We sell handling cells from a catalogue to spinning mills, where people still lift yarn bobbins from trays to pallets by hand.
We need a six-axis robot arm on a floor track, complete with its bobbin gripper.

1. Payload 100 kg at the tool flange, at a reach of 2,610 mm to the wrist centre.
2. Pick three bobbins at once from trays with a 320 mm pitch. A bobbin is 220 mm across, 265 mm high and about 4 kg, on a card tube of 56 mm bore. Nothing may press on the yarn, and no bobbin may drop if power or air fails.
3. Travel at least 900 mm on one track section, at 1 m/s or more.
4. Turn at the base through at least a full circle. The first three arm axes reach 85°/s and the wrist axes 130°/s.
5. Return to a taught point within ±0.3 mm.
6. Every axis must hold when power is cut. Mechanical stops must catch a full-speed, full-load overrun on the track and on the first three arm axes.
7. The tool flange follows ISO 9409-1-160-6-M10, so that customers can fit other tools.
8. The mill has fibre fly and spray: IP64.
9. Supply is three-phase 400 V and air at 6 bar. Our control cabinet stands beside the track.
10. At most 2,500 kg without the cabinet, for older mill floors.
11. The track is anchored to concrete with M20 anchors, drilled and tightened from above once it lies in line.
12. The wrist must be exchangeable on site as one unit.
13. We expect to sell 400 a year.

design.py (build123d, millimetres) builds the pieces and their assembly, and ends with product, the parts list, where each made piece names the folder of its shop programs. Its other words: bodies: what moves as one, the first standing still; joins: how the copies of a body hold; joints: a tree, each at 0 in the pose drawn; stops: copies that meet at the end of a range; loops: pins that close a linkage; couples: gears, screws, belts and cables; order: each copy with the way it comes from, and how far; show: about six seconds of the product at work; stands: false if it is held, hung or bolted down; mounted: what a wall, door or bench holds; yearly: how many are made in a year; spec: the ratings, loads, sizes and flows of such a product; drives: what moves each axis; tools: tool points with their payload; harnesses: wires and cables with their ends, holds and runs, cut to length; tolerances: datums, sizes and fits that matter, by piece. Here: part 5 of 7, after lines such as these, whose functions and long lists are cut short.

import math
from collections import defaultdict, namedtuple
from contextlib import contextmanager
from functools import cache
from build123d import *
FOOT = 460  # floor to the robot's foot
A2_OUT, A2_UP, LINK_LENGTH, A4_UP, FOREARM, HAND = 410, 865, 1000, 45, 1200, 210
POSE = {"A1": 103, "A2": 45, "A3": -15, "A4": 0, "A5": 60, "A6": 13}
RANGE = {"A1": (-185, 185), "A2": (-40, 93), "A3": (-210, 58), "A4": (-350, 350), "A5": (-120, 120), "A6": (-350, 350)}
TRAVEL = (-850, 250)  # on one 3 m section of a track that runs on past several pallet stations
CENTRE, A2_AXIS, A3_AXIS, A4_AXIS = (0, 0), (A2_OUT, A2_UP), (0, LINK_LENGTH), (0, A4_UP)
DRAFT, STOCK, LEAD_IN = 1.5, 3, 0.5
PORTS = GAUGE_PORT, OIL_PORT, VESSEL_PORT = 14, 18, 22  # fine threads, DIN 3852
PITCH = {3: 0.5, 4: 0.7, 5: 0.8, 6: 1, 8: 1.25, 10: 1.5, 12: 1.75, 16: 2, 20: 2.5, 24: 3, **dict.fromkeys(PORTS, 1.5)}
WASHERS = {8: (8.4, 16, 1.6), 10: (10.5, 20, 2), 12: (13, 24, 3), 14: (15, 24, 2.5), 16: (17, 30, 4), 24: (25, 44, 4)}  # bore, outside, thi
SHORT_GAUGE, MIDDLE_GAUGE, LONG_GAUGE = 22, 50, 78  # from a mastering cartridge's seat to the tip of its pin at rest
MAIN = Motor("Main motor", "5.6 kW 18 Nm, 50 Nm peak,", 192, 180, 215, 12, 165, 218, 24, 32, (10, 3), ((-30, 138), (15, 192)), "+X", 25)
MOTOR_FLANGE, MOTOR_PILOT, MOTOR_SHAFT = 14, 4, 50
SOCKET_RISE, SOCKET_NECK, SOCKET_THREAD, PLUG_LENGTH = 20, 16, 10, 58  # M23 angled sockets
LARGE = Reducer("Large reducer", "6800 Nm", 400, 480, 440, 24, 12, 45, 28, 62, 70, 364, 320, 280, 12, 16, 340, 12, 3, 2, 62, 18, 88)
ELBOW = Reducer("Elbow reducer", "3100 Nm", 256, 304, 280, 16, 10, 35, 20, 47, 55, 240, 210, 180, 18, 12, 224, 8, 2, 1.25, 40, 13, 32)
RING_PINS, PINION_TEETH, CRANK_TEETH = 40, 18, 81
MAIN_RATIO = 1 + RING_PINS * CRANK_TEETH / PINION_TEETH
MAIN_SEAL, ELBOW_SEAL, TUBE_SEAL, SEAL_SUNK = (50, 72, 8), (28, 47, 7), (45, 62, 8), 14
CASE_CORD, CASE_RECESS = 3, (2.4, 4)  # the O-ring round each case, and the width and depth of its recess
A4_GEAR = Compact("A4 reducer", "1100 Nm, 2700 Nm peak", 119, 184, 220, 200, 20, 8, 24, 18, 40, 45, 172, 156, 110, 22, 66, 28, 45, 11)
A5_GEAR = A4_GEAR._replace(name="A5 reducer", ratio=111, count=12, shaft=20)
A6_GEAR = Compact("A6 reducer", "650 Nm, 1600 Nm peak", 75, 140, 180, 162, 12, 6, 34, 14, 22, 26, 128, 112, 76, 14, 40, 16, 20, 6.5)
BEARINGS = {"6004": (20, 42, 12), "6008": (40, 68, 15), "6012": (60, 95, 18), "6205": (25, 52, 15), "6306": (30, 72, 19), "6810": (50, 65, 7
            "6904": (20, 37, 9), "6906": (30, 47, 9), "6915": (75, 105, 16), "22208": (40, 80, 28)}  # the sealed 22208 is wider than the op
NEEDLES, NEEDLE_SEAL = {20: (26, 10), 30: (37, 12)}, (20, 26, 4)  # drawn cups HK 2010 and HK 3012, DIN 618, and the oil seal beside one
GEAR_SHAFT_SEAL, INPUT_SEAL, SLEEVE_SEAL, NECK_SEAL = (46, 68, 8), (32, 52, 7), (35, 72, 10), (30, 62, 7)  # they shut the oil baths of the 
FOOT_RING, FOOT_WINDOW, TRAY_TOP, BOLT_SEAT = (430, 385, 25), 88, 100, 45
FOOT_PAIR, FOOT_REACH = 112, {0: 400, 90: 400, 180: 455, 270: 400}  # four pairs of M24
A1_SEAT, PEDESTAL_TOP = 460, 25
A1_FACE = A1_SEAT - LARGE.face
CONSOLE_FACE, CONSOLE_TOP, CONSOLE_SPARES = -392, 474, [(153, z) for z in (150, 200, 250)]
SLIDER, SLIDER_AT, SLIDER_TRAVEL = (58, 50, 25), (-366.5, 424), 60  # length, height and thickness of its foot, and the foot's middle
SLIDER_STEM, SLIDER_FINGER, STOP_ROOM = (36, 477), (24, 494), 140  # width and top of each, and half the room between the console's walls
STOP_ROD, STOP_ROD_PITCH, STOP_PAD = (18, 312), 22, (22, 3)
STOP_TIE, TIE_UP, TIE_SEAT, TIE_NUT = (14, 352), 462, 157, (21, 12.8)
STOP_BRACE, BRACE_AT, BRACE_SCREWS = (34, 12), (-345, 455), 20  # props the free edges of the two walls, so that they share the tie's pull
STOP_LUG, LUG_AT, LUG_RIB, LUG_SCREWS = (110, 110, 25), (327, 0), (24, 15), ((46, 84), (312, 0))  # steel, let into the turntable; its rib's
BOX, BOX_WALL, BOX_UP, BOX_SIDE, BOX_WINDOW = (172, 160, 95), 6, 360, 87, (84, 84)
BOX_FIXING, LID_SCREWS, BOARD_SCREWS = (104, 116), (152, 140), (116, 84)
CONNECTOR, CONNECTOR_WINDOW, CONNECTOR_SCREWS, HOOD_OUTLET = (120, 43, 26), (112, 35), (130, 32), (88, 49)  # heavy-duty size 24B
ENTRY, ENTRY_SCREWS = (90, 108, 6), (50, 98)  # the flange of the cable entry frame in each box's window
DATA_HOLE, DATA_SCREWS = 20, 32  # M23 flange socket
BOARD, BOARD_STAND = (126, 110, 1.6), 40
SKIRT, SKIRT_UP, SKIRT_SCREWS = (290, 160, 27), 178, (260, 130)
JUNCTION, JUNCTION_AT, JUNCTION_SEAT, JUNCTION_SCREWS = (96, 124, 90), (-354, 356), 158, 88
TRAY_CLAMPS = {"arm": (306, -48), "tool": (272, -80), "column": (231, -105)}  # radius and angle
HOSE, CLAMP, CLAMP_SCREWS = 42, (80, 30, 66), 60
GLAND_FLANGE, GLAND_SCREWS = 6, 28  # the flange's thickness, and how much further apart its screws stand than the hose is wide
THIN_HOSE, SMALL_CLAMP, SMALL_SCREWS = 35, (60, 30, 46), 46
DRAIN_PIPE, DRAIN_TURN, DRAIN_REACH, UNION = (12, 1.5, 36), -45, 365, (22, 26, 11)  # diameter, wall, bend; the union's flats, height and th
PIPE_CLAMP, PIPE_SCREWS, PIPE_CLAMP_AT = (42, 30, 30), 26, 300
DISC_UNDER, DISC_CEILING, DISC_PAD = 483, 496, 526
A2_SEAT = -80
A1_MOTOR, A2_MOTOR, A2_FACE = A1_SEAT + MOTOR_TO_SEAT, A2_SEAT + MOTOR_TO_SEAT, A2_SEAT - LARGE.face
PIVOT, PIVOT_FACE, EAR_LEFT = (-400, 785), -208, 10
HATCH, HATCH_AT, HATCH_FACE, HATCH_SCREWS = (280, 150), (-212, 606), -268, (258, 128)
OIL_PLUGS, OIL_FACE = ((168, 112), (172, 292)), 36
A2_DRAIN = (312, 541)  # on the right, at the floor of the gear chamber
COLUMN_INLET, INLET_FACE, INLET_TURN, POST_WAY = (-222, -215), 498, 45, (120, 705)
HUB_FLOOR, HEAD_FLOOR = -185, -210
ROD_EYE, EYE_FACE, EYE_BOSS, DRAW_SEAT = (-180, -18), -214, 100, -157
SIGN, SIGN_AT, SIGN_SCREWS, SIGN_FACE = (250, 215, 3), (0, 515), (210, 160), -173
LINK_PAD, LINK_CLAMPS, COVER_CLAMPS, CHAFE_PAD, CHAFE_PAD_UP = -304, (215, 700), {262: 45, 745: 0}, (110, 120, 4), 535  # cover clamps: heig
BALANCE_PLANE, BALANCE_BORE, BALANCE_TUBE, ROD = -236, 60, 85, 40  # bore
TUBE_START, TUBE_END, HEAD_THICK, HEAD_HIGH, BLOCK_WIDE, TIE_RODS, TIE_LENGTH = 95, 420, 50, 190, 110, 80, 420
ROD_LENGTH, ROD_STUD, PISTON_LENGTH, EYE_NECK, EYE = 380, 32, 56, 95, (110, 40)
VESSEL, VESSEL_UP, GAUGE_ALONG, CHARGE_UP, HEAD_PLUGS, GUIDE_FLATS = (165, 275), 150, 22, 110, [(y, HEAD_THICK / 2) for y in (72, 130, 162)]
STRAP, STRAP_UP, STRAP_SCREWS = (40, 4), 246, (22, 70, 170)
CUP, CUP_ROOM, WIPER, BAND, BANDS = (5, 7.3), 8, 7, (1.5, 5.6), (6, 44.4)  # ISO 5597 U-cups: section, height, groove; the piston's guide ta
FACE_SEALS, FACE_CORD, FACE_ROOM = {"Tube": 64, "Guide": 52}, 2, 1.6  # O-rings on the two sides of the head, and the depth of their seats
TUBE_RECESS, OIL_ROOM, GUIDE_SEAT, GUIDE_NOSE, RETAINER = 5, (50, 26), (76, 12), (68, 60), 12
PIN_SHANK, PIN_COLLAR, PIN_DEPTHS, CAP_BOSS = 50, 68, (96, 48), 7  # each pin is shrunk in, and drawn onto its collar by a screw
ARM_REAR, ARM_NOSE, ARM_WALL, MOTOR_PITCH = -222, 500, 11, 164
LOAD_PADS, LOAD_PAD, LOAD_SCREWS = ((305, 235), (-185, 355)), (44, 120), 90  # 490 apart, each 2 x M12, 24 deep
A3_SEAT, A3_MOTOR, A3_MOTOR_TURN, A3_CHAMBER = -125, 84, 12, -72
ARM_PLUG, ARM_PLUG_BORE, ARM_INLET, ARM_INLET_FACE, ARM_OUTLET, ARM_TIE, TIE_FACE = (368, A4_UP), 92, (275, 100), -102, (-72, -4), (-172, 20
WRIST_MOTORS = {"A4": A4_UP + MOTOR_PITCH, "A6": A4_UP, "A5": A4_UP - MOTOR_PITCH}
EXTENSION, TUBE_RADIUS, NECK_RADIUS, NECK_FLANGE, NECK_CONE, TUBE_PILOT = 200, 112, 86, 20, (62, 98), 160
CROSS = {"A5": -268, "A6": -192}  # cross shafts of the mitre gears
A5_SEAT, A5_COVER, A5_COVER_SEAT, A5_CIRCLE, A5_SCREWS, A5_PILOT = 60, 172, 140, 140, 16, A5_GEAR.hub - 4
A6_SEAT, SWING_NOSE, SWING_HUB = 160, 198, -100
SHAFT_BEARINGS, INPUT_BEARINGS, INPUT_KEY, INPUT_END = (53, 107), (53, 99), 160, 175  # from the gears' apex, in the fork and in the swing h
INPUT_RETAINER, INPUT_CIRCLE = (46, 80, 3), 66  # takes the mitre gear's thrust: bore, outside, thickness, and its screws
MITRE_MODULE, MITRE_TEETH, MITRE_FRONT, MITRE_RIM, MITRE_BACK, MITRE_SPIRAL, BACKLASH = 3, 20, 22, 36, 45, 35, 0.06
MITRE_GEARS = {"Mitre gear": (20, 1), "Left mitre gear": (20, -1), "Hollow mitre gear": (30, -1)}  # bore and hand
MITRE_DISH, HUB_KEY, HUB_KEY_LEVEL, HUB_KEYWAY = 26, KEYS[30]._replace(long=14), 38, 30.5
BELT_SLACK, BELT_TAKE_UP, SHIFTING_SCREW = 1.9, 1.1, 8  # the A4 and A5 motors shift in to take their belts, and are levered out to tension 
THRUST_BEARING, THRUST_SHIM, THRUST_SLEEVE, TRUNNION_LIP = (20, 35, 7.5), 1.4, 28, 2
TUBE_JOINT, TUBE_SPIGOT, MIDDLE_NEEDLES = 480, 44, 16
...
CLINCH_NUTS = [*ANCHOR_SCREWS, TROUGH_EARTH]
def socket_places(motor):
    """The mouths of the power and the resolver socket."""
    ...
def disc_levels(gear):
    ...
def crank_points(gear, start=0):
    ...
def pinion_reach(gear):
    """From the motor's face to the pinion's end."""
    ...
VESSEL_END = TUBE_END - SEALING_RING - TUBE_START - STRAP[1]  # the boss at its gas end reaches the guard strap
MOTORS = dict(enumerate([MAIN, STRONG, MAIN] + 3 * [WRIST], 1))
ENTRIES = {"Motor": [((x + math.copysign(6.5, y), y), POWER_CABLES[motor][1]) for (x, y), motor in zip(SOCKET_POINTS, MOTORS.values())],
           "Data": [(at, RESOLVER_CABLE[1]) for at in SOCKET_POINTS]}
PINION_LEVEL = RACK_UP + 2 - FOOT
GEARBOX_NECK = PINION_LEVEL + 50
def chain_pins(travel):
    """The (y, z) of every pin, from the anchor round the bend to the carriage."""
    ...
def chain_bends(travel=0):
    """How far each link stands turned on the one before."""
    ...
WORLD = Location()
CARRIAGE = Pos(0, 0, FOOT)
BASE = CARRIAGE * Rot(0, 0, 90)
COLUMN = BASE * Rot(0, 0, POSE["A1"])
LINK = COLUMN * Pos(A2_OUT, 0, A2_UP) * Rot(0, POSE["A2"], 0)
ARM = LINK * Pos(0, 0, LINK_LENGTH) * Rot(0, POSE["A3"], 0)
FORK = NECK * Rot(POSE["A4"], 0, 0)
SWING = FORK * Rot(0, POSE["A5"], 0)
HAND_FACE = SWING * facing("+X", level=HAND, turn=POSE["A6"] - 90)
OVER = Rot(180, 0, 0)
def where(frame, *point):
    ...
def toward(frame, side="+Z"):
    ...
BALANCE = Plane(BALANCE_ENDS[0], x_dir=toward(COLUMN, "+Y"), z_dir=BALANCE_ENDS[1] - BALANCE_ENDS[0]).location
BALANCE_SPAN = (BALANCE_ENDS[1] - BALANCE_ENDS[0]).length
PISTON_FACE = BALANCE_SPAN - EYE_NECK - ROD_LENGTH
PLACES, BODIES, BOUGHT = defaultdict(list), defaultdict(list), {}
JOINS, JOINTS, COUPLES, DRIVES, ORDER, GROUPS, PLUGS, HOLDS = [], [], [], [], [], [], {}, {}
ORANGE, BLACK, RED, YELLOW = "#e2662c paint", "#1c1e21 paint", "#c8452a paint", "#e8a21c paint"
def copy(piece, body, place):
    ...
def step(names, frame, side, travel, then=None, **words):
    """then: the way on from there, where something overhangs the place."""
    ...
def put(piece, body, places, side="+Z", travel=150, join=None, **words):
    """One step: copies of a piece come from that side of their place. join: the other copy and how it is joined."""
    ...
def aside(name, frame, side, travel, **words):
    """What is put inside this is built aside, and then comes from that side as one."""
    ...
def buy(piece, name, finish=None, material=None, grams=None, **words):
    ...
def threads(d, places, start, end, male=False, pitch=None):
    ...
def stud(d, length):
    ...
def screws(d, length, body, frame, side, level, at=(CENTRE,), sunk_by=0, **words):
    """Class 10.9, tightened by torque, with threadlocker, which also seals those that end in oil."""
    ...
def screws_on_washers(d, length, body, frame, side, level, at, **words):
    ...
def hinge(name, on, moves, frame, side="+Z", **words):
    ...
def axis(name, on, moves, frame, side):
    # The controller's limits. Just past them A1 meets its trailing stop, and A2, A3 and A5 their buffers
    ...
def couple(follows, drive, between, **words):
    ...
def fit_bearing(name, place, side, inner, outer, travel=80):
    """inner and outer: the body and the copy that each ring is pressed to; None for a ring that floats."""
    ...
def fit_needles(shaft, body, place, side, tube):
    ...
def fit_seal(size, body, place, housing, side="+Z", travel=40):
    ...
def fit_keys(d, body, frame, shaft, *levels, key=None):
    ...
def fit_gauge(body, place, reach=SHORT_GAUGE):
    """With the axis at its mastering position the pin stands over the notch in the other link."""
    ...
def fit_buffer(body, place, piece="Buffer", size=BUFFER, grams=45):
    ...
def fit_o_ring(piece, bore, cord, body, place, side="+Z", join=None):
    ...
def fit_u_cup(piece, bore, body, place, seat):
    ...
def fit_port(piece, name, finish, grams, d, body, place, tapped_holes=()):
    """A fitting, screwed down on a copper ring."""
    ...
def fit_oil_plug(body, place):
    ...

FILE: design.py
def fit_taper_plug(body, place):
    put(buy("Taper plug", "screw plug DIN 906 M18 x 1.5", ORANGE, "steel", 15, threads=stud(OIL_PORT, 10)), body, place, travel=15)  # drawn parallel


def fit_earth_stud(name, d, body, place, out):
    """Each takes one wire, which leaves it that way."""
    foot, _, high = EARTH_STUDS[d]
    piece = buy("Earth stud" if d == 8 else "Small earth stud", f"earth stud M{d} with nuts and toothed washers", "brass", "brass", 35 if d == 8 else 15, threads=stud(d, foot))
    PLUGS[f"{name} earth"] = {"on": put(piece, body, place, travel=16), "by": f"ring M{d}", "at": where(place, 0, 0, high), "out": toward(place, out), "row": toward(place)}


def fit_posts(d, length, body, places):
    name = buy(f"Spacer M{d}x{length}", f"hexagon spacer M{d} x {length}, male and female", "zinc steel", "steel", round(d * d * length / 55),
               threads=stud(d, 1.5 * d) + threads(d, [WORLD], length, length - 2 * d))
    put(name, body, places, travel=2 * d)


def fit_clamp(name, body, place, piece="Hose clamp", sheet=0):
    """sheet: its thickness, where the screws go through to lock nuts."""
    finish = "#1f6aa8 plastic" if piece.startswith("Blue") else "black plastic"
    hose, (_, _, high), apart = (THIN_HOSE, SMALL_CLAMP, SMALL_SCREWS) if piece.startswith("Small") else (HOSE, CLAMP, CLAMP_SCREWS)
    # Its two halves and their cover plate are drawn as one, and shut before the hose is laid
    clamp = put(buy(piece, f"{piece.lower()} DIN 3015 for {hose} mm", finish, "PP", 2 * hose), body, place, travel=30)
    HOLDS[name] = {"by": clamp, "at": where(place, 0, 0, high / 2), "along": toward(place, "+Y")}
    screws(6, high + (14 if sheet else 9), body, place, "+Z", high, pair(apart))
    if sheet:
        put(buy("Nut M6", "ISO7040 M6"), body, [place * facing("-Z", p, -sheet) for p in pair(apart)], travel=14)


def fit_gland(name, piece, hose, body, place):
    gland = put(buy(piece, f"flanged conduit gland for {hose} mm", "black plastic", "PA6", hose), body, place)
    HOLDS[name] = {"by": gland, "at": where(place, 0, 0, GLAND_FLANGE), "along": toward(place)}
    screws(5, 16, body, place, "+Z", GLAND_FLANGE, pair(hose + GLAND_SCREWS), 20)


def fit_motor(motor, joint, body, rotor_body, place, ratio, **words):
    """A whole motor in one step; the drive is rated from its torque and the ratio, at 85% efficiency."""
    unit = f"AC servomotor 400 V {motor.rating} 3000 rpm with 24 V brake, resolver and thermistor"
    sockets = threads(23, socket_places(motor), 0, SOCKET_THREAD, True, 1)
    on_cap = [z > motor.body for _, z in motor.sockets]
    parts = [("housing", BLACK, "aluminium", 0.2, [s for s, cap in zip(sockets, on_cap) if not cap]), ("cap", "#2c343a paint", "aluminium", 0.08, [s for s, cap in zip(sockets, on_cap) if cap]),
             ("stator", "copper", "steel", 0.36, []), ("rotor", "steel", "steel", 0.22, threads(8, [WORLD], -MOTOR_SHAFT, 22 - MOTOR_SHAFT)),
             ("brake", "blackened steel", "steel", 0.1, []), ("resolver", "brass", "steel", 0.016, [])]
    names = {part: copy(buy(f"{motor.name} {part}", unit, finish, material, round(1000 * motor.kg * share), **({"threads": tapped_holes} if tapped_holes else {})),
                        rotor_body if part == "rotor" else body, place) for part, finish, material, share, tapped_holes in parts}
    bearings = [copy(buy(f"{motor.name} bearing", unit, "steel", "steel", 12 * motor.kg), body, place * Pos(0, 0, z)) for z in (6, motor.body)]
    step([*names.values(), *bearings], place, "+Z", 80)
    rated, peak = (round(float(torque) * ratio * 0.85, -1) for torque in motor.rating.split()[2:5:2])
    DRIVES.append({"joint": joint, "by": [names["stator"], names["rotor"]], "rated": rated, "peak": peak, "speed": round(18000 / ratio), "brake": True, **words})
    return names["rotor"]


def fit_plug(name, kind, body, socket, place, then=None):
    plug = buy("Round plug", "M23 round plug", "nickel", "brass", 110, threads=threads(23, [WORLD], 0, SOCKET_THREAD + 2, pitch=1))
    PLUGS[name] = {"on": socket, "drawn": put(plug, body, place, travel=14, then=then), "by": kind, "at": where(place, 0, 0, PLUG_LENGTH), "out": toward(place),
                   "keyed": "coded inserts and numbered sleeves"}


def fasten_motor(motor, joint, body, place):
    if joint in ARM_BELTS:
        screws_on_washers(SHIFTING_SCREW, 35, body, place * Pos(MOTOR_SEATS[joint][1] - WRIST_MOTORS[joint], 0), "+Z", MOTOR_FLANGE, ring(motor.circle, 4))
    else:
        screws(motor.screw, 35, body, place, "+Z", MOTOR_FLANGE, ring(motor.circle, 4))
    for (name, kind), (_, z), socket in zip((("power", "M23 6"), ("resolver", "M23 12")), motor.sockets, socket_places(motor)):
        part = f"{motor.name} {'cap' if z > motor.body else 'housing'}"
        fit_plug(f"{joint} {name}", kind, body, f"{part}-{len(PLACES[part])}", place * socket, toward(COLUMN, (-0.75, 0, 0.66)) if joint == "A1" else None)


def reducer_name(gear):
    return f"two-stage cycloidal reducer {gear.rating}, ratio {MAIN_RATIO:g}, with input pinion"


def fit_reducer(gear, joint, case_body, carrier_body, place, turn):
    """A main reducer. turn: how far its carrier stands turned in its case."""
    def part(name, body, at, share, finish="steel", **words):
        return copy(buy(f"{gear.name} {name}", reducer_name(gear), finish, "steel", round(1000 * gear.kg * share), **words), body, at)

    squeezed = (f"{case_body.capitalize()}-1", "press")  # by a fifth of its cord, all round
    fit_o_ring(f"{gear.name} O-ring", gear.body, CASE_CORD, case_body, place * Pos(0, 0, CASE_CORD / 2 - CASE_RECESS[1]), join=squeezed)
    out, crank = place * Rot(0, 0, turn), -RING_PINS * turn
    start, second, end = disc_levels(gear)
    case = [part("case", case_body, place, 0.24, "blackened steel"), part("pin ring", case_body, place, 0.05),
            *(part("main bearing", case_body, place * Pos(0, 0, z), 0.035) for z in (start - 1 - gear.disc, end)),
            part("seal", case_body, place * Pos(0, 0, gear.nose - 10), 0.004, "black rubber")]
    holes = threads(gear.out_screw, [Pos(*p) for p in ring(gear.out_circle, gear.out_count)], gear.face, gear.face - 30)
    carrier = part("carrier", carrier_body, out, 0.4, threads=holes + threads(OIL_PORT, [WORLD] * (gear is LARGE), gear.face, gear.face - 15))
    cranks = []
    for k, at in enumerate(crank_points(gear), 1):
        body = f"{joint} crank {k}"
        cranks.append(part("crankshaft", body, out * Pos(*at) * Rot(0, 0, crank), 0.025))
        hinge(body, carrier_body, body, out * Pos(*at))
    lobed = []
    for k, z in enumerate((start, second)):
        body, centre = f"{joint} disc {k + 1}", out * Pos(*polar(gear.throw, crank + 180 * k), z)
        lobed.append(part("cycloidal disc", body, centre * Rot(0, 0, 180 * k), 0.08))
        turns = sorted(RING_PINS * (end - POSE[joint]) * math.copysign(1, turn * POSE[joint]) for end in RANGE[joint])
        hinge(body, f"{joint} crank 1", body, centre * Pos(*crank_points(gear)[0]), range=turns)
        couple(body, f"{joint} crank 1", [lobed[-1], cranks[0]], ratio=-1, unit=True)
    step([*case, carrier, *cranks, *lobed], place, "+Z", 120)
    screws(gear.screw, 50 if gear is LARGE else 40, case_body, place, "+Z", gear.thick, ring(gear.circle, gear.count))
    return cranks


def fit_main_drive(gear, joint, body, place, seat, turn, sense, cranks):
    """A main motor with its pinion. seat and turn are the reducer's, and sense is that turn for one degree of the joint."""
    rotor, motor = f"{joint} rotor", MOTORS[int(joint[1])]
    shaft = seat * Rot(0, 0, turn * MAIN_RATIO) * Pos(0, 0, -pinion_reach(gear) - gear.spigot - 1) * OVER
    with aside(f"{joint} motor", place, "+Z", 200):
        fit_motor(motor, joint, body, rotor, place, MAIN_RATIO)
        PLACES[f"{motor.name} rotor"][-1] = shaft
        pinion = put(buy(f"{gear.name} pinion", reducer_name(gear), "steel", "steel", 1100), rotor, shaft, "-Z", 60)
        screws(8, 110 if gear is LARGE else 140, rotor, shaft, "-Z", -pinion_reach(gear))
    fasten_motor(motor, joint, body, place)
    hinge(rotor, body, rotor, shaft, "-Z")
    couple(rotor, joint, [pinion, cranks[0]], ratio=MAIN_RATIO * sense, unit=True)
    for k, crank in enumerate(cranks, 1):
        couple(f"{joint} crank {k}", rotor, [crank, pinion], ratio=-RING_PINS / MAIN_RATIO, unit=True)

def fit_compact(gear, case, carrier, hub, side, travel):
    """A wrist reducer; case, carrier and hub are each a body and a place."""
    def part(name, body, at, share, finish="steel", **words):
        unit = (f"compact cycloidal reducer {gear.rating}, ratio {gear.ratio}, {gear.flange} flange, bore {gear.shaft}, with crossed-roller bearing, "
                + ("for an oil bath" if gear is A5_GEAR else "greased for life"))
        return copy(buy(f"{gear.name} {name}", unit, finish, "steel", round(1000 * gear.kg * share), **words), body, at)

    holes = {A5_GEAR: (10, ring(A5_CIRCLE, A5_SCREWS)), A6_GEAR: (8, ring(gear.posts, 8))}.get(gear)
    words = {"threads": threads(holes[0], [Pos(*p) for p in holes[1]], gear.face, gear.face - 22)} if holes else {}
    names = [part("eccentric", *hub, 0.07), part("carrier", *carrier, 0.42, **words), part("case", *case, 0.22, ORANGE),
             part("bearing", case[0], case[1] * Pos(0, 0, 31 - gear.spigot), 0.06), part("seal", case[0], case[1] * Pos(0, 0, gear.nose - 7), 0.01, "black rubber"),
             *(part("disc", carrier[0], carrier[1] * Pos(0, 0, z - gear.spigot), 0.11) for z in (8, 19.8))]
    if gear is A5_GEAR:  # keeps the mitre gears' wear out of the pin ring
        names.insert(1, part("shield", case[0], case[1] * Pos(0, 0, -gear.spigot - 0.8), 0.014))
    step(names, case[1], side, travel)
    return names[:2]


def fit_mitre_gear(piece, body, place, shaft, travel=40, **words):
    bore, hand = MITRE_GEARS[piece]
    name = f"spiral mitre gear, module {MITRE_MODULE}, {MITRE_TEETH} teeth, {'right' if hand > 0 else 'left'} hand, case hardened, flanks ground, bore {bore} with keyway"
    return put(buy(piece, name, "steel", "steel"), body, place, "-Z", travel, (shaft, "press"), **words)


def meshing(piece, place):
    """A spiral gear turns along its teeth as it goes into mesh."""
    return {"lead": MITRE_GEARS[piece][1] * MITRE_LEAD, "at": where(place)}


def fit_gear_shaft(axis, wheel, body, on, housing, place):
    """A mitre gear on its shaft with the first bearing, pushed into its bore; the oil seal and the second bearing follow."""
    first, second = SHAFT_BEARINGS
    with aside(body, place, "+Z", 200, **meshing(wheel, place)):
        shaft = put("Long gear shaft" if axis == "A5" else "Short gear shaft", body, place)
        fit_bearing("6008", place * Pos(0, 0, first), "-Z", (body, shaft), (on, housing))
        fit_keys(20, body, place, shaft, MITRE_KEY)
        gear = fit_mitre_gear(wheel, body, place, shaft)
    fit_seal(GEAR_SHAFT_SEAL, on, place * Pos(0, 0, second - 4 - GEAR_SHAFT_SEAL[2]), housing, travel=120)
    fit_bearing("6008", place * Pos(0, 0, second), "+Z", (body, shaft), (on, housing), 120)
    fit_keys(20, body, place, shaft, pulley_key(axis))
    hinge(body, on, body, place)
    return shaft, gear


def fit_belt(piece, size, length, body, place, **words):
    return put(buy(piece, f"toothed belt HTD {length}-8M-{size[1] - 2}", "black rubber", "rubber CR", round(length * size[1] / 200)), body, place, travel=60, **words)


def build_track():
    put("Sleeper", "track", [Pos(0, y) for y in SLEEPERS])
    sleepers = list(BODIES["track"])
    put("Track beam", "track", [Pos(x, TRACK_ENDS[0], BEAM_TOP - BEAM[1] / 2) for x in RAILS], join=(*sleepers, "weld"))  # MAG fillet welds throughout
    for k, x in enumerate(RAILS, 1):
        for y in (0, RAIL_STRIP[1]):
            put("Rail strip", "track", Pos(x, RAIL_START + y, BEAM_TOP), join=(f"Track beam-{k}", "weld"))
    put("Rack bar", "track", WORLD, "+X", join=("Track beam-2", "weld"))
    reach = FRAME_END + TRACK_BUFFER[1] + BEAM[0] / 2
    posts = [Pos(RAILS[0] + sum(BEAM[:2]) / 2, end + k * reach) * Rot(0, 0, -90 * k) for k, end in zip((-1, 1), TRAVEL)]
    put("Stop post", "track", posts, join=("Track beam-1", "weld"))  # all round, throat 8
    guide = "linear guide, size 45"
    for x in RAILS:
        rail = copy(buy("Guide rail", guide, "steel", "steel", 30000), "track", Pos(x, RAIL_START, RAIL_SEAT))
        runner = buy("Runner block", guide, "steel", "steel", 2800, threads=threads(12, [Pos(*p[:2]) for p in oblong(RUNNER_SCREWS)], RUNNER[2], RUNNER[2] - 20))
        blocks = {copy(runner, "carriage", Pos(x, y, RAIL_SEAT)): y for y in RUNNERS}
        step([rail, *blocks], WORLD, "+Z", 150)
        for holes in (RAIL_HOLES[::2], RAIL_HOLES[1::2]):
            rolled_off = {block: [0, RAIL_PITCH - (y - RAIL_START - holes[0]) % (2 * RAIL_PITCH), 0] for block, y in blocks.items()}
            screws(12, 50, "track", WORLD, "+Z", RAIL_SEAT + RAIL[1] - 17, [(x, RAIL_START + y) for y in holes], aside=rolled_off)
    put(buy("Rack", "rack and pinion set, module 4", "blackened steel", "steel", 12000), "track", Pos(0, 0, RACK_UP))
    screws(10, 55, "track", WORLD, "+Z", RACK_UP + RACK[1], RACK_HOLES)
    for post in posts:
        fit_buffer("track", post * facing("+X", (0, STOP_UP), BEAM[0] / 2), "Track buffer", TRACK_BUFFER, 1500)
    with aside("chain trough", WORLD, "+X", 20, then=toward(WORLD)):
        trough = put("Chain trough", "track", Pos(0, 0, SLEEPER[2]))
        put(buy("Clinch nut M6", "CLINCH M6"), "track", [facing("-Z", p, SLEEPER[2]) for p in CLINCH_NUTS], travel=10, join=(trough, "press"))
    screws(6, 12, "track", WORLD, "+Z", SLEEPER[2] + TROUGH[2], [(x, y) for x, _ in TROUGH_SCREWS for y in SLEEPERS[:2]])
    for name, (x, y) in zip(("track", "sleeper"), TRACK_EARTHS):
        fit_earth_stud(name, 8, "track", Pos(x, SLEEPERS[1] + y, SLEEPER[2]), "+Y")
    fit_earth_stud("trough", 6, "track", Pos(*TROUGH_EARTH, SLEEPER[2] + TROUGH[2]), "+Y")
    JOINTS.append({"name": "track", "type": "slide", "on": "track", "moves": "carriage", "at": [RAILS[0], 0, RAIL_SEAT + RAIL[1] / 2], "axis": [0, 1, 0], "range": list(TRAVEL)})


GEAR_WALL = DRIVE_AT[0] - GEARBOX[0] / 2 - GEAR_SHIM - FRAME_PLATE


def build_carriage():
    with aside("carriage frame", WORLD, "+Z", 300):
        plate = put("Carriage plate", "carriage", Pos(0, 0, FRAME_TOP))
        put("Frame side", "carriage", [facing("+X", (0, (FRAME_TOP + FRAME_FOOT) / 2), x) for x in (FRAME_SIDES[0], FRAME_SIDES[1] - FRAME_PLATE)], "-Y", join=(plate, "weld"))
        sides = ("Frame side-1", "Frame side-2", "weld")
        for y in RUNNERS:
            web = put("Cross web", "carriage", facing("-Y", (0, FRAME_FOOT), y + FRAME_PLATE / 2), "-Y", join=sides)
            cross = put("Cross plate", "carriage", Pos(0, y, FRAME_FOOT - CROSS_THICK), "-Z", join=(web, *sides))
            for side, x, turn in zip(sides, FRAME_SIDES, (180, 0)):
                put("Outrigger rib", "carriage", Pos(x, y, FRAME_FOOT) * Rot(0, 0, turn) * facing("-Y", level=FRAME_PLATE / 2), "+X", join=(cross, side, "weld"))
        put("Frame end", "carriage", [facing("-Y", level=y) for y in (FRAME_PLATE - FRAME_END, FRAME_END)], "-Y", 200, sides)
        middle = (FRAME_END + max(y for _, y, _ in CARRIAGE_PLATE)) / 2
        put("Frame deck", "carriage", [Pos(sum(FRAME_SIDES) / 2, k * middle, FRAME_TOP) for k in (-1, 1)], join=sides)
        upright = put("Gear plate", "carriage", facing("+X", (DRIVE_AT[1], FOOT), GEAR_WALL), "+Y", join=(plate, "weld"))
        put("Gusset", "carriage", [facing("-Y", (GEAR_WALL, PLATE_TOP), DRIVE_AT[1] + y + FRAME_PLATE / 2) for y in (-55, 55)], "+Y", join=(plate, upright, "weld"))
    for x in RAILS:
        screws(12, 35, "carriage", WORLD, "+Z", FRAME_FOOT, [p for y in RUNNERS for p in oblong(RUNNER_SCREWS, (x, y))], then=[math.copysign(1, x), 0, 0])
    fit_gauge("carriage", Pos(RAILS[0] + TRACK_GAUGE[0], RUNNERS[1] + TRACK_GAUGE[1], FRAME_FOOT), LONG_GAUGE)
    for (side, (x, *_)), turn in zip(WAY_COVERS.items(), (0, 180)):
        posts = [p for y in RUNNERS for p in pair(WAY_POSTS, (x, y), 90)]
        fit_posts(8, WAY_POST, "carriage", [Pos(*p, FRAME_FOOT) for p in posts])
        put(f"{side.capitalize()} way cover", "carriage", [Pos(x, y, WAY_TOP) * Rot(0, 0, turn) * OVER for y in RUNNERS], "-X", 260)
        put(buy("Bolt M8x12", "ISO4017 M8x12"), "carriage", [Pos(*p, WAY_TOP) for p in posts], travel=13)  # a spanner reaches them under the plate
    for side in ("-Y", "+Y"):
        screws(6, 12, "carriage", WORLD, side, sign(side) * (FRAME_END + WAY_COVER[2]), WAY_END_SCREWS)


def build_track_drive():
    drive = CARRIAGE * Pos(*DRIVE_AT)
    motor = drive * facing("+Y", (0, GEARBOX_UP), GEARBOX[1] / 2, 180)
    unit = f"helical-bevel gearbox, ratio {GEARBOX_RATIO}, 900 Nm"
    holes = (threads(16, [facing("-X", p, -GEARBOX[0] / 2) for p in GEARBOX_POINTS], 0, -GEARBOX_THREAD)
             + threads(MAIN.screw, [facing("+Y", p, GEARBOX[1] / 2) for p in ring(MAIN.circle, 4, (0, GEARBOX_UP))], 0, -26)
             + threads(6, [facing("-Z", p, GEARBOX_NECK) for p in ring(PINION_GUARD_SCREWS, 4)], 0, -14))
    put(buy("Dowel 16x40", "ISO2338 16x40"), "carriage", [drive * facing("+X", p, GEAR_WALL - DRIVE_AT[0]) for p in GEARBOX_DOWELS], join=("Gear plate-1", "press"))
    put("Gear shim", "carriage", facing("+X", (DRIVE_AT[1], FOOT), GEAR_WALL + FRAME_PLATE))
    with aside("track gearbox", WORLD, "+X", 200):
        parts = [copy(buy("Gearbox input", unit, "steel", "steel", 1700), "track rotor", motor), copy(buy("Gearbox output", unit, "steel", "steel", 8000), "track pinion", drive),
                 copy(buy("Gearbox housing", unit, "#2b2a33 paint", "aluminium", 28000, threads=holes), "carriage", drive)]
        step(parts, WORLD, "+Z", 100)
        lid = drive * Pos(0, 0, GEARBOX_NECK - PINION_GUARD[2])
        with aside("pinion guard", WORLD, "-Z", 80):
            put("Pinion guard", "carriage", lid * Pos(0, 0, -PINION_GUARD[1]), "-Z", join=(put("Pinion lid", "carriage", lid), "weld"))
        screws(6, 12, "carriage", lid, "-Z", 0, ring(PINION_GUARD_SCREWS, 4))
        pinion = put(buy("Track pinion", "rack and pinion set, module 4", "steel", "steel", 5400), "track pinion", drive * Pos(0, 0, PINION_LEVEL), "-Z", 60, (parts[1], "press"))
    screws(16, 50, "carriage", drive, "-X", GEAR_WALL - DRIVE_AT[0], GEARBOX_POINTS)
    radius = RACK_MODULE * TRACK_PINION / 2
    rotor = fit_motor(MAIN, "track", "carriage", "track rotor", motor, GEARBOX_RATIO * 1000 / radius, speed=round(3000 / 60 / GEARBOX_RATIO * 2 * math.pi * radius))
    JOINS.append([rotor, parts[0], "press"])  # a keyed push fit
    fasten_motor(MAIN, "track", "carriage", motor)
    hinge("track pinion", "carriage", "track pinion", drive)
    hinge("track rotor", "carriage", "track rotor", motor)
    couple("track pinion", "track", [pinion, "Rack-1"], ratio=math.degrees(1 / radius), unit=True)
    couple("track rotor", "track pinion", parts[:2], ratio=GEARBOX_RATIO, unit=True)
    fit_earth_stud("carriage", 8, "carriage", Pos(*EARTH_POINT, PLATE_TOP), (-0.6, -0.8, 0))


def build_energy_chain():
    """It rolls between its anchor in the trough and its driver on the carriage."""
    def part(name, body, place, grams):
        return copy(buy(name, f"energy chain 220 x 44, pitch {CHAIN[2]}, radius {CHAIN_RADIUS}, with end brackets", "black plastic", "PA6-GF30", grams), body, place)

    parts, on, heading = [part("Chain anchor", "track", Pos(CHAIN_AT, CHAIN_FIXED, CHAIN_LOW), 450)], "track", 180
    for k, (pin, bend) in enumerate(zip(chain_pins(0), chain_bends()), 1):
        body, heading = f"chain link {k}", heading - bend
        place = Pos(CHAIN_AT, *pin) * Rot(heading, 0, 0)
        parts.append(part("Energy chain" if k % 2 else "Inner chain link", body, place, 390))
        hinge(body, on, body, place, "-X", range=[end - bend for end in LINK_SWING], **({"limp": True} if k > 1 else {}))
        on = body
    step([*parts, part("Chain driver", "carriage", Pos(CHAIN_AT, CHAIN_MOVING, CHAIN_HIGH), 650)], WORLD, "+Z", 500)
    screws(6, 12, "track", WORLD, "+Z", CHAIN_LOW - CHAIN[1] / 2 + 3, ANCHOR_SCREWS)
    screws(8, 20, "carriage", WORLD, "-Y", -FRAME_END - 6, pair(CHAIN_SCREWS, (CHAIN_AT, CHAIN_HIGH - 48)))


MOTOR_BOX, DATA_BOX = [BASE * facing("-X", at, CONSOLE_FACE, 180) for at in BOX_PLACES]
BOXES = {"Motor": MOTOR_BOX, "Data": DATA_BOX}
BOARD_PLACE = DATA_BOX * Pos(0, 0, BOX_WALL + 2 + BOARD_STAND)  # its sockets face the lid
PORT = facing("-Y", BOX_PORT, BOX_PORT_FACE)
JUNCTION_PLACE = BASE * facing("+Y", JUNCTION_AT, JUNCTION_SEAT)


def build_trailing_stop():
    x, z = SLIDER_AT
    slider = BASE * facing("+X", (0, z), x - SLIDER[2] / 2)
    put("Trailing stop", "trailing stop", slider, "+Y", 100)
    rod = buy("Stop rod", "hardened precision shaft {} h6 x {}".format(*STOP_ROD), "steel", "steel")
    put(rod, "carriage", [BASE * facing("-Y", at) for at in STOP_RODS], travel=STOP_ROD[1] + 20)
    put(buy("Set screw", "ISO4026 M6x12"), "carriage", [BASE * facing("-X", at, x - STOP_ROD[0] / 2 - 12) for at in ROD_SCREWS], travel=20)
    (d, length), reach = STOP_TIE, SLIDER_TRAVEL + SLIDER_STEM[0] / 2
    ends, nut = [BASE * facing(side, TIE_AT, turn=90) for side in ("-Y", "+Y")], f"hexagon nut ISO 8673 M{d} x {PITCH[d]}, class 10"
    nut = buy("Tie nut", nut, "zinc steel", "steel", 22, threads=threads(d, [WORLD], 0, TIE_NUT[1]))  # all four are set with threadlocker
    for end in ends:
        put("Stop pad", "carriage", end * Pos(0, 0, reach), "+X", 40, ("Stop tie-1", "press"))
        put(nut, "carriage", end * Pos(0, 0, reach + STOP_PAD[1]), "+X", 40)
    tie = f"threaded rod DIN 976 M{d} x {PITCH[d]} x {length}, A2, solution annealed"
    put(buy("Stop tie", tie, "steel", "stainless steel 304", 360, threads=threads(d, [WORLD], length / 2, -length / 2, True)), "carriage", ends[0], travel=length)
    for end in ends:  # the small series, as the pin of the A1 gauge passes over them
        put(buy("Washer M14", "washer ISO 7092, {} x {} x {}, 300 HV".format(*WASHERS[d]), "zinc steel", "steel"), "carriage", end * Pos(0, 0, TIE_SEAT), travel=25)
        put(nut, "carriage", end * Pos(0, 0, TIE_SEAT + WASHERS[d][2]), travel=25)
    put("Stop brace", "carriage", BASE * facing("+X", (0, BRACE_AT[1]), BRACE_AT[0] - STOP_BRACE[1] / 2))
    for side in ("+Y", "-Y"):
        screws(6, 30, "carriage", BASE, side, sign(side) * TIE_SEAT, pair(BRACE_SCREWS, BRACE_AT, 90))
    # It slides freely, and only the column's lug moves it
    JOINTS.append({"name": "trailing stop", "type": "slide", "on": "carriage", "moves": "trailing stop", "at": where(BASE, x, 0, z), "axis": toward(BASE, "+Y"),
                   "range": [-SLIDER_TRAVEL, SLIDER_TRAVEL]})


def build_drain():
    d, along = DRAIN_PIPE[0], BASE * Rot(0, 0, DRAIN_TURN)
    fit_port("Drain union", f"straight cutting-ring union ISO 8434-1 L{d}, M18 x 1.5", "zinc steel", 75, OIL_PORT, "carriage", along * facing("-Z", level=A1_FACE))
    with aside("drain pipe", BASE, "-Z", 400):
        pipe = put("Drain pipe", "carriage", along * Pos(0, 0, DRAIN_TOP), join=("Drain union-1", "crimp"))
        clamp = along * facing("-Z", (PIPE_CLAMP_AT, 0), TRAY_UNDER, 90)
        put(buy("Pipe clamp", f"pipe clamp DIN 3015 for {d} mm", "black plastic", "PP", 30), "carriage", clamp, "+Y", 100)
        cap = buy("Drain cap", f"cutting-ring blanking end ISO 8434-1 L{d}", "zinc steel", "steel", 60)
        put(cap, "carriage", along * facing("-X", (0, DRAIN_TOP - DRAIN_LEGS[0]), DRAIN_REACH + UNION[2]), "-Z", 30, (pipe, "crimp"))
    screws(6, PIPE_CLAMP[2] + 10, "carriage", clamp, "+Z", PIPE_CLAMP[2], pair(PIPE_SCREWS))


def build_base_and_column():
    seat = COLUMN * facing("-Z", level=A1_SEAT)
    put(buy("Dowel 20x40", "ISO2338 20x40"), "carriage", [BASE * Pos(*p, -18) for p in FOOT_DOWELS], join=("Carriage plate-1", "press"))
    with aside("base and column", BASE, "+Z", 400):
        put("Base", "carriage", BASE)
        for name, (radius, angle) in TRAY_CLAMPS.items():
            fit_clamp(f"{name} tray", "carriage", BASE * Rot(0, 0, angle) * Pos(radius, 0, TRAY_PAD), "Small hose clamp" if name == "column" else "Hose clamp")
        build_trailing_stop()
        with aside("column", BASE, "+Z", 300):
            put("Column", "column", COLUMN)
            put("Stop lug", "column", COLUMN * facing("-Z", level=LUG_SEAT), travel=60)
            screws(12, 30, "column", COLUMN, "-Z", DISC_CEILING, oblong(*LUG_SCREWS))
            cranks = fit_reducer(LARGE, "A1", "column", "carriage", seat, POSE["A1"])
            fit_gland("column gland", "Small conduit gland", THIN_HOSE, "column", COLUMN * facing("-Z", COLUMN_INLET, INLET_FACE, INLET_TURN))
        screws(LARGE.out_screw, 50, "carriage", BASE, "-Z", A1_FACE - PEDESTAL_TOP, ring(LARGE.out_circle, LARGE.out_count))
        build_drain()
    for k, angle in enumerate(FOOT_REACH):
        seats, out = [BASE * Pos(*p, BOLT_SEAT) for p in FOOT_BOLTS[2 * k:2 * k + 2]], toward(BASE * Rot(0, 0, angle), "+X")
        put(buy("Washer M24", "ISO7089 M24"), "carriage", seats, travel=60, then=out)
        put(buy("Bolt M24x75", "ISO4017 M24x75", "blackened steel"), "carriage", lifted(seats, 4), travel=125, then=out)
    axis("A1", "carriage", "column", COLUMN * Pos(0, 0, A1_SEAT), "+Z")
    motor = COLUMN * facing("+Z", level=A1_MOTOR, turn=90)
    fit_seal(MAIN_SEAL, "column", motor * Pos(0, 0, -SEAL_SUNK), "Column-1")
    fit_main_drive(LARGE, "A1", "column", motor, seat, POSE["A1"], 1, cranks)
    for place in A1_FILLERS:
        fit_taper_plug("column", COLUMN * place)
    put("Hatch cover", "column", COLUMN * facing("-Y", HATCH_AT, HATCH_FACE))
    screws(6, 12, "column", COLUMN, "-Y", HATCH_FACE - 3, oblong(HATCH_SCREWS, HATCH_AT))
    for name, place in DISC_BRACKETS.items():
        with aside(f"{name} hose holder", COLUMN * place, "+Y", 300):
            put("Hose bracket", "column", COLUMN * place)
            fit_clamp(f"{name} disc", "column", COLUMN * place * bracket_seat(), sheet=BRACKET[3])
        screws(6, 16, "column", COLUMN, "+Z", DISC_PAD + BRACKET[3], bracket_holes(place))


def build_boxes():
    fit_posts(6, SKIRT[2] - 2, "carriage", [BASE * facing("-X", p, CONSOLE_FACE) for p in oblong(SKIRT_SCREWS, (0, SKIRT_UP))])
    put("Console skirt", "carriage", BASE * facing("+X", (0, SKIRT_UP), CONSOLE_FACE - SKIRT[2]), "-Z", 100)
    screws(6, 10, "carriage", BASE, "-X", CONSOLE_FACE - SKIRT[2], oblong(SKIRT_SCREWS, (0, SKIRT_UP)))
    floor = BOX_WALL + 2
    for name, box in BOXES.items():
        put(f"{name} box", "carriage", box)
        screws(6, 20, "carriage", box, "+Z", floor, oblong(BOX_FIXING))
        entry = buy(f"{name} entry frame", f"split EMC cable entry frame, IP 66, with six screen-clamping grommets for {name.lower()} cables", "nickel", "zinc", 260)
        frame = put(entry, "carriage", box * Pos(0, 0, floor))
        screws(4, 12, "carriage", box, "+Z", floor + ENTRY[2], oblong(ENTRY_SCREWS))
        HOLDS.update({f"{name.lower()} entry {k}": {"by": frame, "at": where(box, *at, floor - 1), "along": toward(box)} for k, (at, _) in enumerate(ENTRIES[name], 1)})
        if box is MOTOR_BOX:
            unit = "heavy-duty bulkhead socket 24B with gasket, locking clip and a frame of six modules, each 6 contacts 830 V 16 A"
            housing = copy(buy("Connector housing", unit, "#8d969b paint", "aluminium", 240), "carriage", box * PORT)
            step([housing, copy(buy("Motor socket", unit, "grey plastic", "PC V0", 220), "carriage", box * PORT)], box * PORT, "+Z", 14)
            screws(4, 10, "carriage", box * PORT, "+Z", 4, oblong(CONNECTOR_SCREWS))
            fit_earth_stud("box", 6, "carriage", box * Pos(*BOX_EARTH, floor), "-Y")
            put(buy("Motor hood", "heavy-duty hood plug 24B, side entry", "#8d969b paint", "aluminium", 420), "carriage", box * PORT, "+Z", 20, (housing, "clamp"))
        else:
            fit_posts(4, BOARD_STAND, "carriage", [box * Pos(x, y, floor) for x, y, _ in oblong(BOARD_SCREWS)])
            socket = put(buy("Data socket", "M23 flange socket, 12 pins, with gasket", "nickel", "brass", 55, threads=threads(23, [WORLD], 8, 8 + SOCKET_THREAD, True, 1)),
                         "carriage", box * PORT, travel=12)
            screws(3, 8, "carriage", box * PORT, "+Z", 3, ring(DATA_SCREWS, 4), 16)
            fit_plug("data", "M23 12", "carriage", socket, box * PORT * Pos(0, 0, 8))
    put(buy("Junction box", "junction box for tool air and signals", "#8d969b paint", "aluminium", 900), "carriage", JUNCTION_PLACE)
    screws(6, 100, "carriage", JUNCTION_PLACE, "+Z", JUNCTION[2], pair(JUNCTION_SCREWS, turn=90))


def build_link_arm():
    seat = COLUMN * facing("-Y", A2_AXIS, A2_SEAT)
    cranks = fit_reducer(LARGE, "A2", "column", "link arm", seat, HUB_CLOCK - POSE["A2"])
    fit_taper_plug("link arm", seat * Pos(0, 0, LARGE.face))
    for place in A2_BUFFERS:
        fit_buffer("column", COLUMN * place)
    with aside("link arm", LINK, "-Y", 60):
        put("Eye pin", "link arm", LINK * facing("-Y", ROD_EYE, EYE_FACE), join=(put("Link arm", "link arm", LINK), "press"))
        screws_on_washers(10, 30, "link arm", LINK, "+Y", DRAW_SEAT, [ROD_EYE], sunk_by=12)
    screws_on_washers(LARGE.out_screw, 65, "link arm", LINK, "-Y", HUB_FLOOR, HUB_SCREWS)
    axis("A2", "column", "link arm", LINK * Pos(0, A2_SEAT, 0), "+Y")
    motor = COLUMN * facing("+Y", A2_AXIS, A2_MOTOR, -90)
    fit_seal(MAIN_SEAL, "column", motor * Pos(0, 0, -SEAL_SUNK), "Column-1")
    fit_main_drive(LARGE, "A2", "column", motor, seat, HUB_CLOCK - POSE["A2"], -1, cranks)
    for plug in OIL_PLUGS:
        fit_oil_plug("column", COLUMN * facing("+Y", polar(*plug, A2_AXIS), OIL_FACE))
    fit_gauge("column", COLUMN * A2_GAUGE, LONG_GAUGE)
    fit_taper_plug("column", COLUMN * facing("-Y", A2_DRAIN, A2_SEAT - STOCK))
    for place in A3_BUFFERS:
        fit_buffer("link arm", LINK * place)
    put("Sign plate", "link arm", LINK * facing("+Y", SIGN_AT, SIGN_FACE))
    screws(8, 20, "link arm", LINK, "+Y", SIGN_FACE + SIGN[2], oblong(SIGN_SCREWS, SIGN_AT))
    for k, z in enumerate(LINK_CLAMPS, 1):
        fit_clamp(f"arm link {k}", "link arm", LINK * facing("-Y", (0, z), LINK_PAD))


def balance_tilt(a2):
    x, z = swung([ROD_EYE], -a2, A2_AXIS)[0]
    return math.degrees(math.atan2(z - PIVOT[1], x - PIVOT[0]))

def build_counterbalance():
    put("Pivot pin", "column", COLUMN * facing("-Y", PIVOT, PIVOT_FACE), join=("Column-1", "press"))
    put("Pivot cap", "column", COLUMN * facing("+Y", PIVOT, EAR_LEFT))
    screws(12, 150, "column", COLUMN, "+Y", EAR_LEFT + 8, [PIVOT])
    head, eye, rod = BALANCE * Pos(0, 0, TUBE_END), BALANCE * Pos(0, 0, BALANCE_SPAN), BALANCE * Pos(0, 0, PISTON_FACE)
    with aside("counterbalance", BALANCE, "-X", 300):
        foot = put("Cylinder foot", "cylinder", BALANCE)
        fit_bearing("22208", BALANCE * facing("-X", level=EYE_HALF), "+Z", ("column", "Pivot pin-1"), ("cylinder", foot))
        put("Cylinder tube", "cylinder", BALANCE * Pos(0, 0, TUBE_START - TUBE_RECESS))
        with aside("piston", BALANCE, "+Z", 400):
            back = rod * Pos(0, 0, -PISTON_LENGTH)
            piston = put("Piston", "piston rod", back)
            fit_u_cup("Piston seal", BALANCE_BORE - 2 * CUP[0], "piston rod", back * Pos(0, 0, CUP_LEVEL), piston)
            band = buy("Guide band", "piston guide tape {} x {}, cut to length".format(*BAND), "black plastic", "acetal (POM)", 2, flexible=True)
            for z in BANDS:
                put(band, "piston rod", back * Pos(0, 0, z), join=(piston, "snap"), in_place="wound")
            put("Piston rod", "piston rod", rod)  # both its studs are locked with strong threadlocker
        with aside("cylinder head", BALANCE, "+Z", 400):
            put("Cylinder head", "cylinder", head)
            floor, proud = HEAD_THICK - GUIDE_SEAT[1], FACE_ROOM / 2
            fit_o_ring("Tube seal", FACE_SEALS["Tube"], FACE_CORD, "cylinder", head * Pos(0, 0, TUBE_RECESS + proud), "-Z")
            fit_o_ring("Guide seal", FACE_SEALS["Guide"], FACE_CORD, "cylinder", head * Pos(0, 0, floor - proud))
            with aside("rod guide", BALANCE, "+Z", 60):
                guide = put("Rod guide", "cylinder", head * Pos(0, 0, HEAD_THICK))
                fit_u_cup("Rod seal", ROD, "cylinder", head * Pos(0, 0, floor + CUP_ROOM) * OVER, guide)
                wiper = buy("Rod wiper", f"rod wiper ISO 6195 B {ROD} x {ROD + 2 * CUP[0]} x {WIPER}", "black rubber", "rubber NBR", 12)
                put(wiper, "cylinder", head * Pos(0, 0, HEAD_THICK + GUIDE_NOSE[1] - WIPER), travel=20, join=(guide, "press"))
        put("Guide retainer", "cylinder", head * Pos(0, 0, HEAD_THICK), travel=250)
        tie = buy("Tie rod", f"stud M12 x {TIE_LENGTH}, 10.9", BLACK, "steel", 360, threads=threads(12, [WORLD, Pos(0, 0, TIE_LENGTH) * OVER], 30, 0, True))
        put(tie, "cylinder", [BALANCE * Pos(x, y, TUBE_START - 15) for x, y, _ in TIE_POINTS], travel=TIE_LENGTH + 10)
        put(buy("Nut M12", "ISO7040 M12"), "cylinder", [head * Pos(x, y, HEAD_THICK + RETAINER) for x, y, _ in TIE_POINTS], travel=30)
        rod_eye = put("Rod eye", "piston rod", eye)
        fit_bearing("22208", eye * facing("-X", level=EYE_HALF), "+Z", ("link arm", "Eye pin-1"), ("piston rod", rod_eye))
        fit_port("Accumulator", "hydraulic diaphragm accumulator 4 l, 250 bar, with gas valve, rupture disc and fixing boss", BLACK, 9500, VESSEL_PORT, "cylinder",
                 head * facing("-Z", (0, VESSEL_UP)), threads(12, [WORLD], VESSEL_END, VESSEL_END - 20))
        fit_port("Pressure gauge", "pressure gauge 63, 250 bar", "white paint", 210, GAUGE_PORT, "cylinder", head * facing("-X", (0, GAUGE_ALONG), -BLOCK_WIDE / 2))
        fit_port("Charging coupling", "hydraulic charging coupling with non-return valve and cap", "zinc steel", 90, OIL_PORT, "cylinder", head * Pos(0, CHARGE_UP, HEAD_THICK))
        fit_oil_plug("cylinder", head * facing("+Y", (0, HEAD_THICK / 2), HEAD_HIGH))
        for at in HEAD_PLUGS:
            fit_oil_plug("cylinder", head * facing("-X", at, -BLOCK_WIDE / 2))
        put("Guard strap", "cylinder", BALANCE * facing("-Y", level=STRAP_UP), "-Z", 220)
        for at, z in zip(STRAP_POINTS, (TUBE_START, TUBE_END + HEAD_THICK)):
            screws(6, 12, "cylinder", BALANCE, "+Z", z + STRAP[1], at)
        put(buy("Bolt M12x20", "ISO4017 M12x20"), "cylinder", BALANCE * facing("-Z", (0, VESSEL_UP), TUBE_START), travel=22)  # carries the accumulator's far end
    for piece, body, frame in (("Rear eye cap", "column", BALANCE), ("Eye cap", "link arm", eye)):
        put(piece, body, frame * facing("-X", level=-EYE_HALF))
        screws(12, 35, body, frame, "-X", -EYE_HALF - CAP_BOSS - 6)
    tilts = [balance_tilt(POSE["A2"]) - balance_tilt(angle) for angle in range(*RANGE["A2"])]
    # Charged to 130 to 150 bar, by the load, with the link arm upright; 170 bar at full lean. Its oil and gas are left out
    hinge("balance pivot", "column", "cylinder", BALANCE, "+X", range=[math.floor(min(tilts)), math.ceil(max(tilts))])
    stroke = [TUBE_START - TUBE_RECESS + PISTON_LENGTH - PISTON_FACE, TUBE_END + TUBE_RECESS - PISTON_FACE]
    JOINTS.append({"name": "balance stroke", "type": "slide", "on": "cylinder", "moves": "piston rod", "at": where(head), "axis": toward(BALANCE), "range": stroke})


def build_arm():
    seat = ARM * facing("-Y", level=A3_SEAT)
    with aside("arm", ARM, "+Y", 300):
        put("Arm", "arm", ARM)
        fit_seal(ELBOW_SEAL, "arm", ARM * facing("-Y", level=A3_CHAMBER + ELBOW_SEAL[2] + 1), "Arm-1")
        cranks = fit_reducer(ELBOW, "A3", "arm", "link arm", seat, POSE["A3"])
        fit_gland("arm gland", "Conduit gland", HOSE, "arm", ARM * facing("-Y", ARM_INLET, ARM_INLET_FACE))
        fit_taper_plug("arm", ARM * A3_FILLER)
    screws_on_washers(ELBOW.out_screw, 55, "link arm", LINK, "-Y", HEAD_FLOOR, ring(ELBOW.out_circle, ELBOW.out_count, A3_AXIS))
    axis("A3", "link arm", "arm", ARM * Pos(0, A3_SEAT, 0), "+Y")
    fit_main_drive(ELBOW, "A3", "arm", ARM * facing("+Y", level=A3_MOTOR, turn=180 + A3_MOTOR_TURN), seat, POSE["A3"], 1, cranks)
    fit_gauge("arm", ARM * ARM_GAUGE, LONG_GAUGE)
    put(buy("Tie mount", "cable tie mount with M5 stud", "black plastic", "PA6", 5, threads=stud(5, 9)), "arm", ARM * facing("+Y", ARM_TIE, TIE_FACE), travel=12)
    tube = ARM * facing("+X", A4_AXIS, ARM_NOSE)
    put("Arm extension", "arm", tube)
    for at in ring(A4_GEAR.circle, A4_GEAR.count):
        screws(8, 35, "arm", tube, "+Z", NECK_FLANGE, [at], then=toward(tube, at))
    fit_clamp("tool tube", "arm", tube * facing("-X", (0, EXTENSION_CLAMP[0]), -EXTENSION_CLAMP[1], 180))
    bar = ARM * Pos(LOAD_PADS[0][0], 0, LOAD_PADS[0][1])
    put("Clamp bar", "arm", bar)
    screws(12, 25, "arm", bar, "+Z", CLAMP_BAR[1], pair(LOAD_SCREWS, turn=90))
    for k, place in enumerate(BAR_SEATS, 1):
        fit_clamp(f"tool bar {k}", "arm", bar * place, "Blue hose clamp", CLAMP_BAR[1])


MESHED = 180 / MITRE_TEETH  # the shafts across the fork stand turned by half a tooth
SHAFT_PLACES = {name: FORK * facing("+X", level=start - FOREARM) for name, (_, _, start, _) in SHAFTS.items()}


def fit_input_shaft(housing, nose, place):
    """The A6 reducer's shaft goes in through the nose, and its gear through the seat of the A5 reducer."""
    body, (first, second) = "A6 input", INPUT_BEARINGS
    with aside(body, place, "+Z", 200):
        shaft = put("A6 input shaft", body, place)
        fit_bearing("6205", place * Pos(0, 0, first), "-Z", (body, shaft), ("swing", housing))
        fit_keys(20, body, place, shaft, MITRE_KEY)
    fit_seal(INPUT_SEAL, "swing", place * Pos(0, 0, second - 4 - INPUT_SEAL[2]), housing, travel=120)
    fit_bearing("6205", place * Pos(0, 0, second), "+Z", (body, shaft), ("swing", housing), 120)
    put("Input retainer", "swing", nose * Pos(0, 0, INPUT_FACE))
    screws(5, 12, "swing", nose, "+Z", INPUT_FACE + INPUT_RETAINER[2], ring(INPUT_CIRCLE, 4))
    fit_keys(20, body, place, shaft, INPUT_KEY)
    hinge(body, "swing", body, place)
    return fit_mitre_gear("Mitre gear", body, place, shaft, then=toward(SWING, "+Y"))


def build_swing_housing():
    with aside("swing housing", FORK, "+X", 320):
        housing = put("Swing housing", "swing", SWING)
        fit_taper_plug("swing", SWING * SWING_FILLER)
        nose, rolled_on = SWING * facing("+X"), Rot(0, 0, -POSE["A5"])
        gear = fit_input_shaft(housing, nose, nose * rolled_on)
        seat = nose * Pos(0, 0, A6_SEAT)
        with aside("A6 reducer", seat, "+Z", 120):  # the back of its carrier stands on the anvil while the dowels are pressed in
            unit = fit_compact(A6_GEAR, ("swing", seat), ("flange", HAND_FACE * Pos(0, 0, A6_SEAT - HAND)), ("A6 input", seat * rolled_on), "+Z", 120)
            put(buy("Dowel 10x20", "ISO2338 10x20"), "flange", [HAND_FACE * Pos(*p, FLANGE_BACK - DRIVE_DOWEL_SUNK) for p in DRIVE_DOWELS], join=(unit[1], "press"))
        couple("A6 input", "A6", unit, ratio=-A6_GEAR.ratio, unit=True)
        screws(6, 25, "swing", seat, "+Z", A6_GEAR.thick, ring(A6_GEAR.circle, A6_GEAR.count))
        put("Tool flange", "flange", HAND_FACE)
        screws(8, 20, "flange", HAND_FACE, "+Z", FLANGE_SCREW_SEAT, ring(A6_GEAR.posts, 8))
        seat = SWING * facing("+Y", level=A5_SEAT)
        unit = fit_compact(A5_GEAR, ("swing", seat), ("fork", FORK * facing("+Y", level=A5_SEAT)), ("A5 input", FORK * facing("+Y", level=A5_SEAT, turn=MESHED)), "+Z", 120)
        couple("A5 input", "A5", unit, ratio=-A5_GEAR.ratio - 1, unit=True)
        screws(8, 35, "swing", seat, "+Z", A5_GEAR.thick, ring(A5_GEAR.circle, A5_GEAR.count))
        fit_bearing("6915", SWING * facing("-Y", level=SWING_HUB + BEARINGS["6915"][2]), "+Z", ("fork", None), ("swing", housing))
    return gear


def build_long_shafts():
    """The inner shaft and the middle tube, each with its mitre gear, go into the fork from behind."""
    gears = {}
    with aside("A6 shaft", FORK, "-X", 260):
        shaft = put("A6 shaft", "A6 shaft", SHAFT_PLACES["A6"])
        apex, behind_shim = FORK * facing("-X", level=CROSS["A6"]), MITRE_BACK + THRUST_SHIM
        put(buy("Thrust bearing", "needle thrust bearing AXK 2035 with two LS washers", "steel", "steel", 38), "A6 shaft", apex * Pos(0, 0, behind_shim + THRUST_SLEEVE), "-Z", 160)
        put(buy("Thrust sleeve", f"spacer sleeve 28 x 20.1 x {THRUST_SLEEVE}", "steel", "steel", 65), "A6 shaft", apex * Pos(0, 0, behind_shim), "-Z", 160)
        put(buy("Thrust shim", f"shim ring DIN 988 20 x 28 x {THRUST_SHIM}", "steel", "steel", 3), "A6 shaft", apex * Pos(0, 0, MITRE_BACK), "-Z", 120)
        fit_keys(20, "A6 shaft", SHAFT_PLACES["A6"], shaft, SHAFT_KEYS["A6"][1])
        gears["A6"] = fit_mitre_gear("Left mitre gear", "A6 shaft", apex, shaft, 110)
        fit_bearing("6004", FORK * facing("-X", level=SHAFTS["A6"][3] - FOREARM), "-Z", ("A6 shaft", shaft), ("fork", "Wrist fork-1"))
    with aside("A5 tube", FORK, "-X", 1200):
        tube = fit_a5_tube()
        apex = FORK * facing("-X", level=CROSS["A5"])
        fit_bearing("6306", apex * Pos(0, 0, MITRE_BACK), "-Z", ("A5 tube", tube), ("fork", "Wrist fork-1"))
        fit_keys(30, "A5 tube", SHAFT_PLACES["A5"], tube, SHAFT_KEYS["A5"][1], key=HUB_KEY)
        gears["A5"] = fit_mitre_gear("Hollow mitre gear", "A5 tube", apex, tube)
    for body in ("A6 shaft", "A5 tube"):
        hinge(body, "fork", body, FORK * Pos(CROSS[body[:2]], 0, 0), "-X")
    return gears


def fit_sealed_needles(body, place, tube):
    """In the end of a tube that stands in oil."""
    fit_needles(NEEDLE_SEAL[0], body, place, "+Z", tube)
    fit_seal(NEEDLE_SEAL, body, place * Pos(0, 0, SEALED_SEAT - NEEDLE_SEAL[2]), tube)


def fit_a4_tube():
    body, place = "A4 tube", SHAFT_PLACES["A4"]
    tube = put(body, body, place)
    for z, side in ((0, "-Z"), (shaft_sizes("A4")[2] - NEEDLES[30][1], "+Z")):
        fit_needles(30, body, place * Pos(0, 0, z), side, tube)
    return tube


def fit_a5_tube():
    body, place = "A5 tube", SHAFT_PLACES["A5"]
    tube = put(body, body, place)
    middle = buy("Middle needle bearing", f"needle roller bearing 20 x {NEEDLES[20][0]} x {MIDDLE_NEEDLES}, sealed and greased for life", "steel", "steel", 18)
    put(middle, body, place * Pos(0, 0, MIDDLE_SEAT), "-Z", 70, (tube, "press"))
    fit_needles(20, body, place, "-Z", put("A5 rear tube", body, place, "-Z", 60, (tube, "press")))
    fit_sealed_needles(body, place * Pos(0, 0, shaft_sizes("A5")[2] - SEALED_SEAT), tube)
    return tube
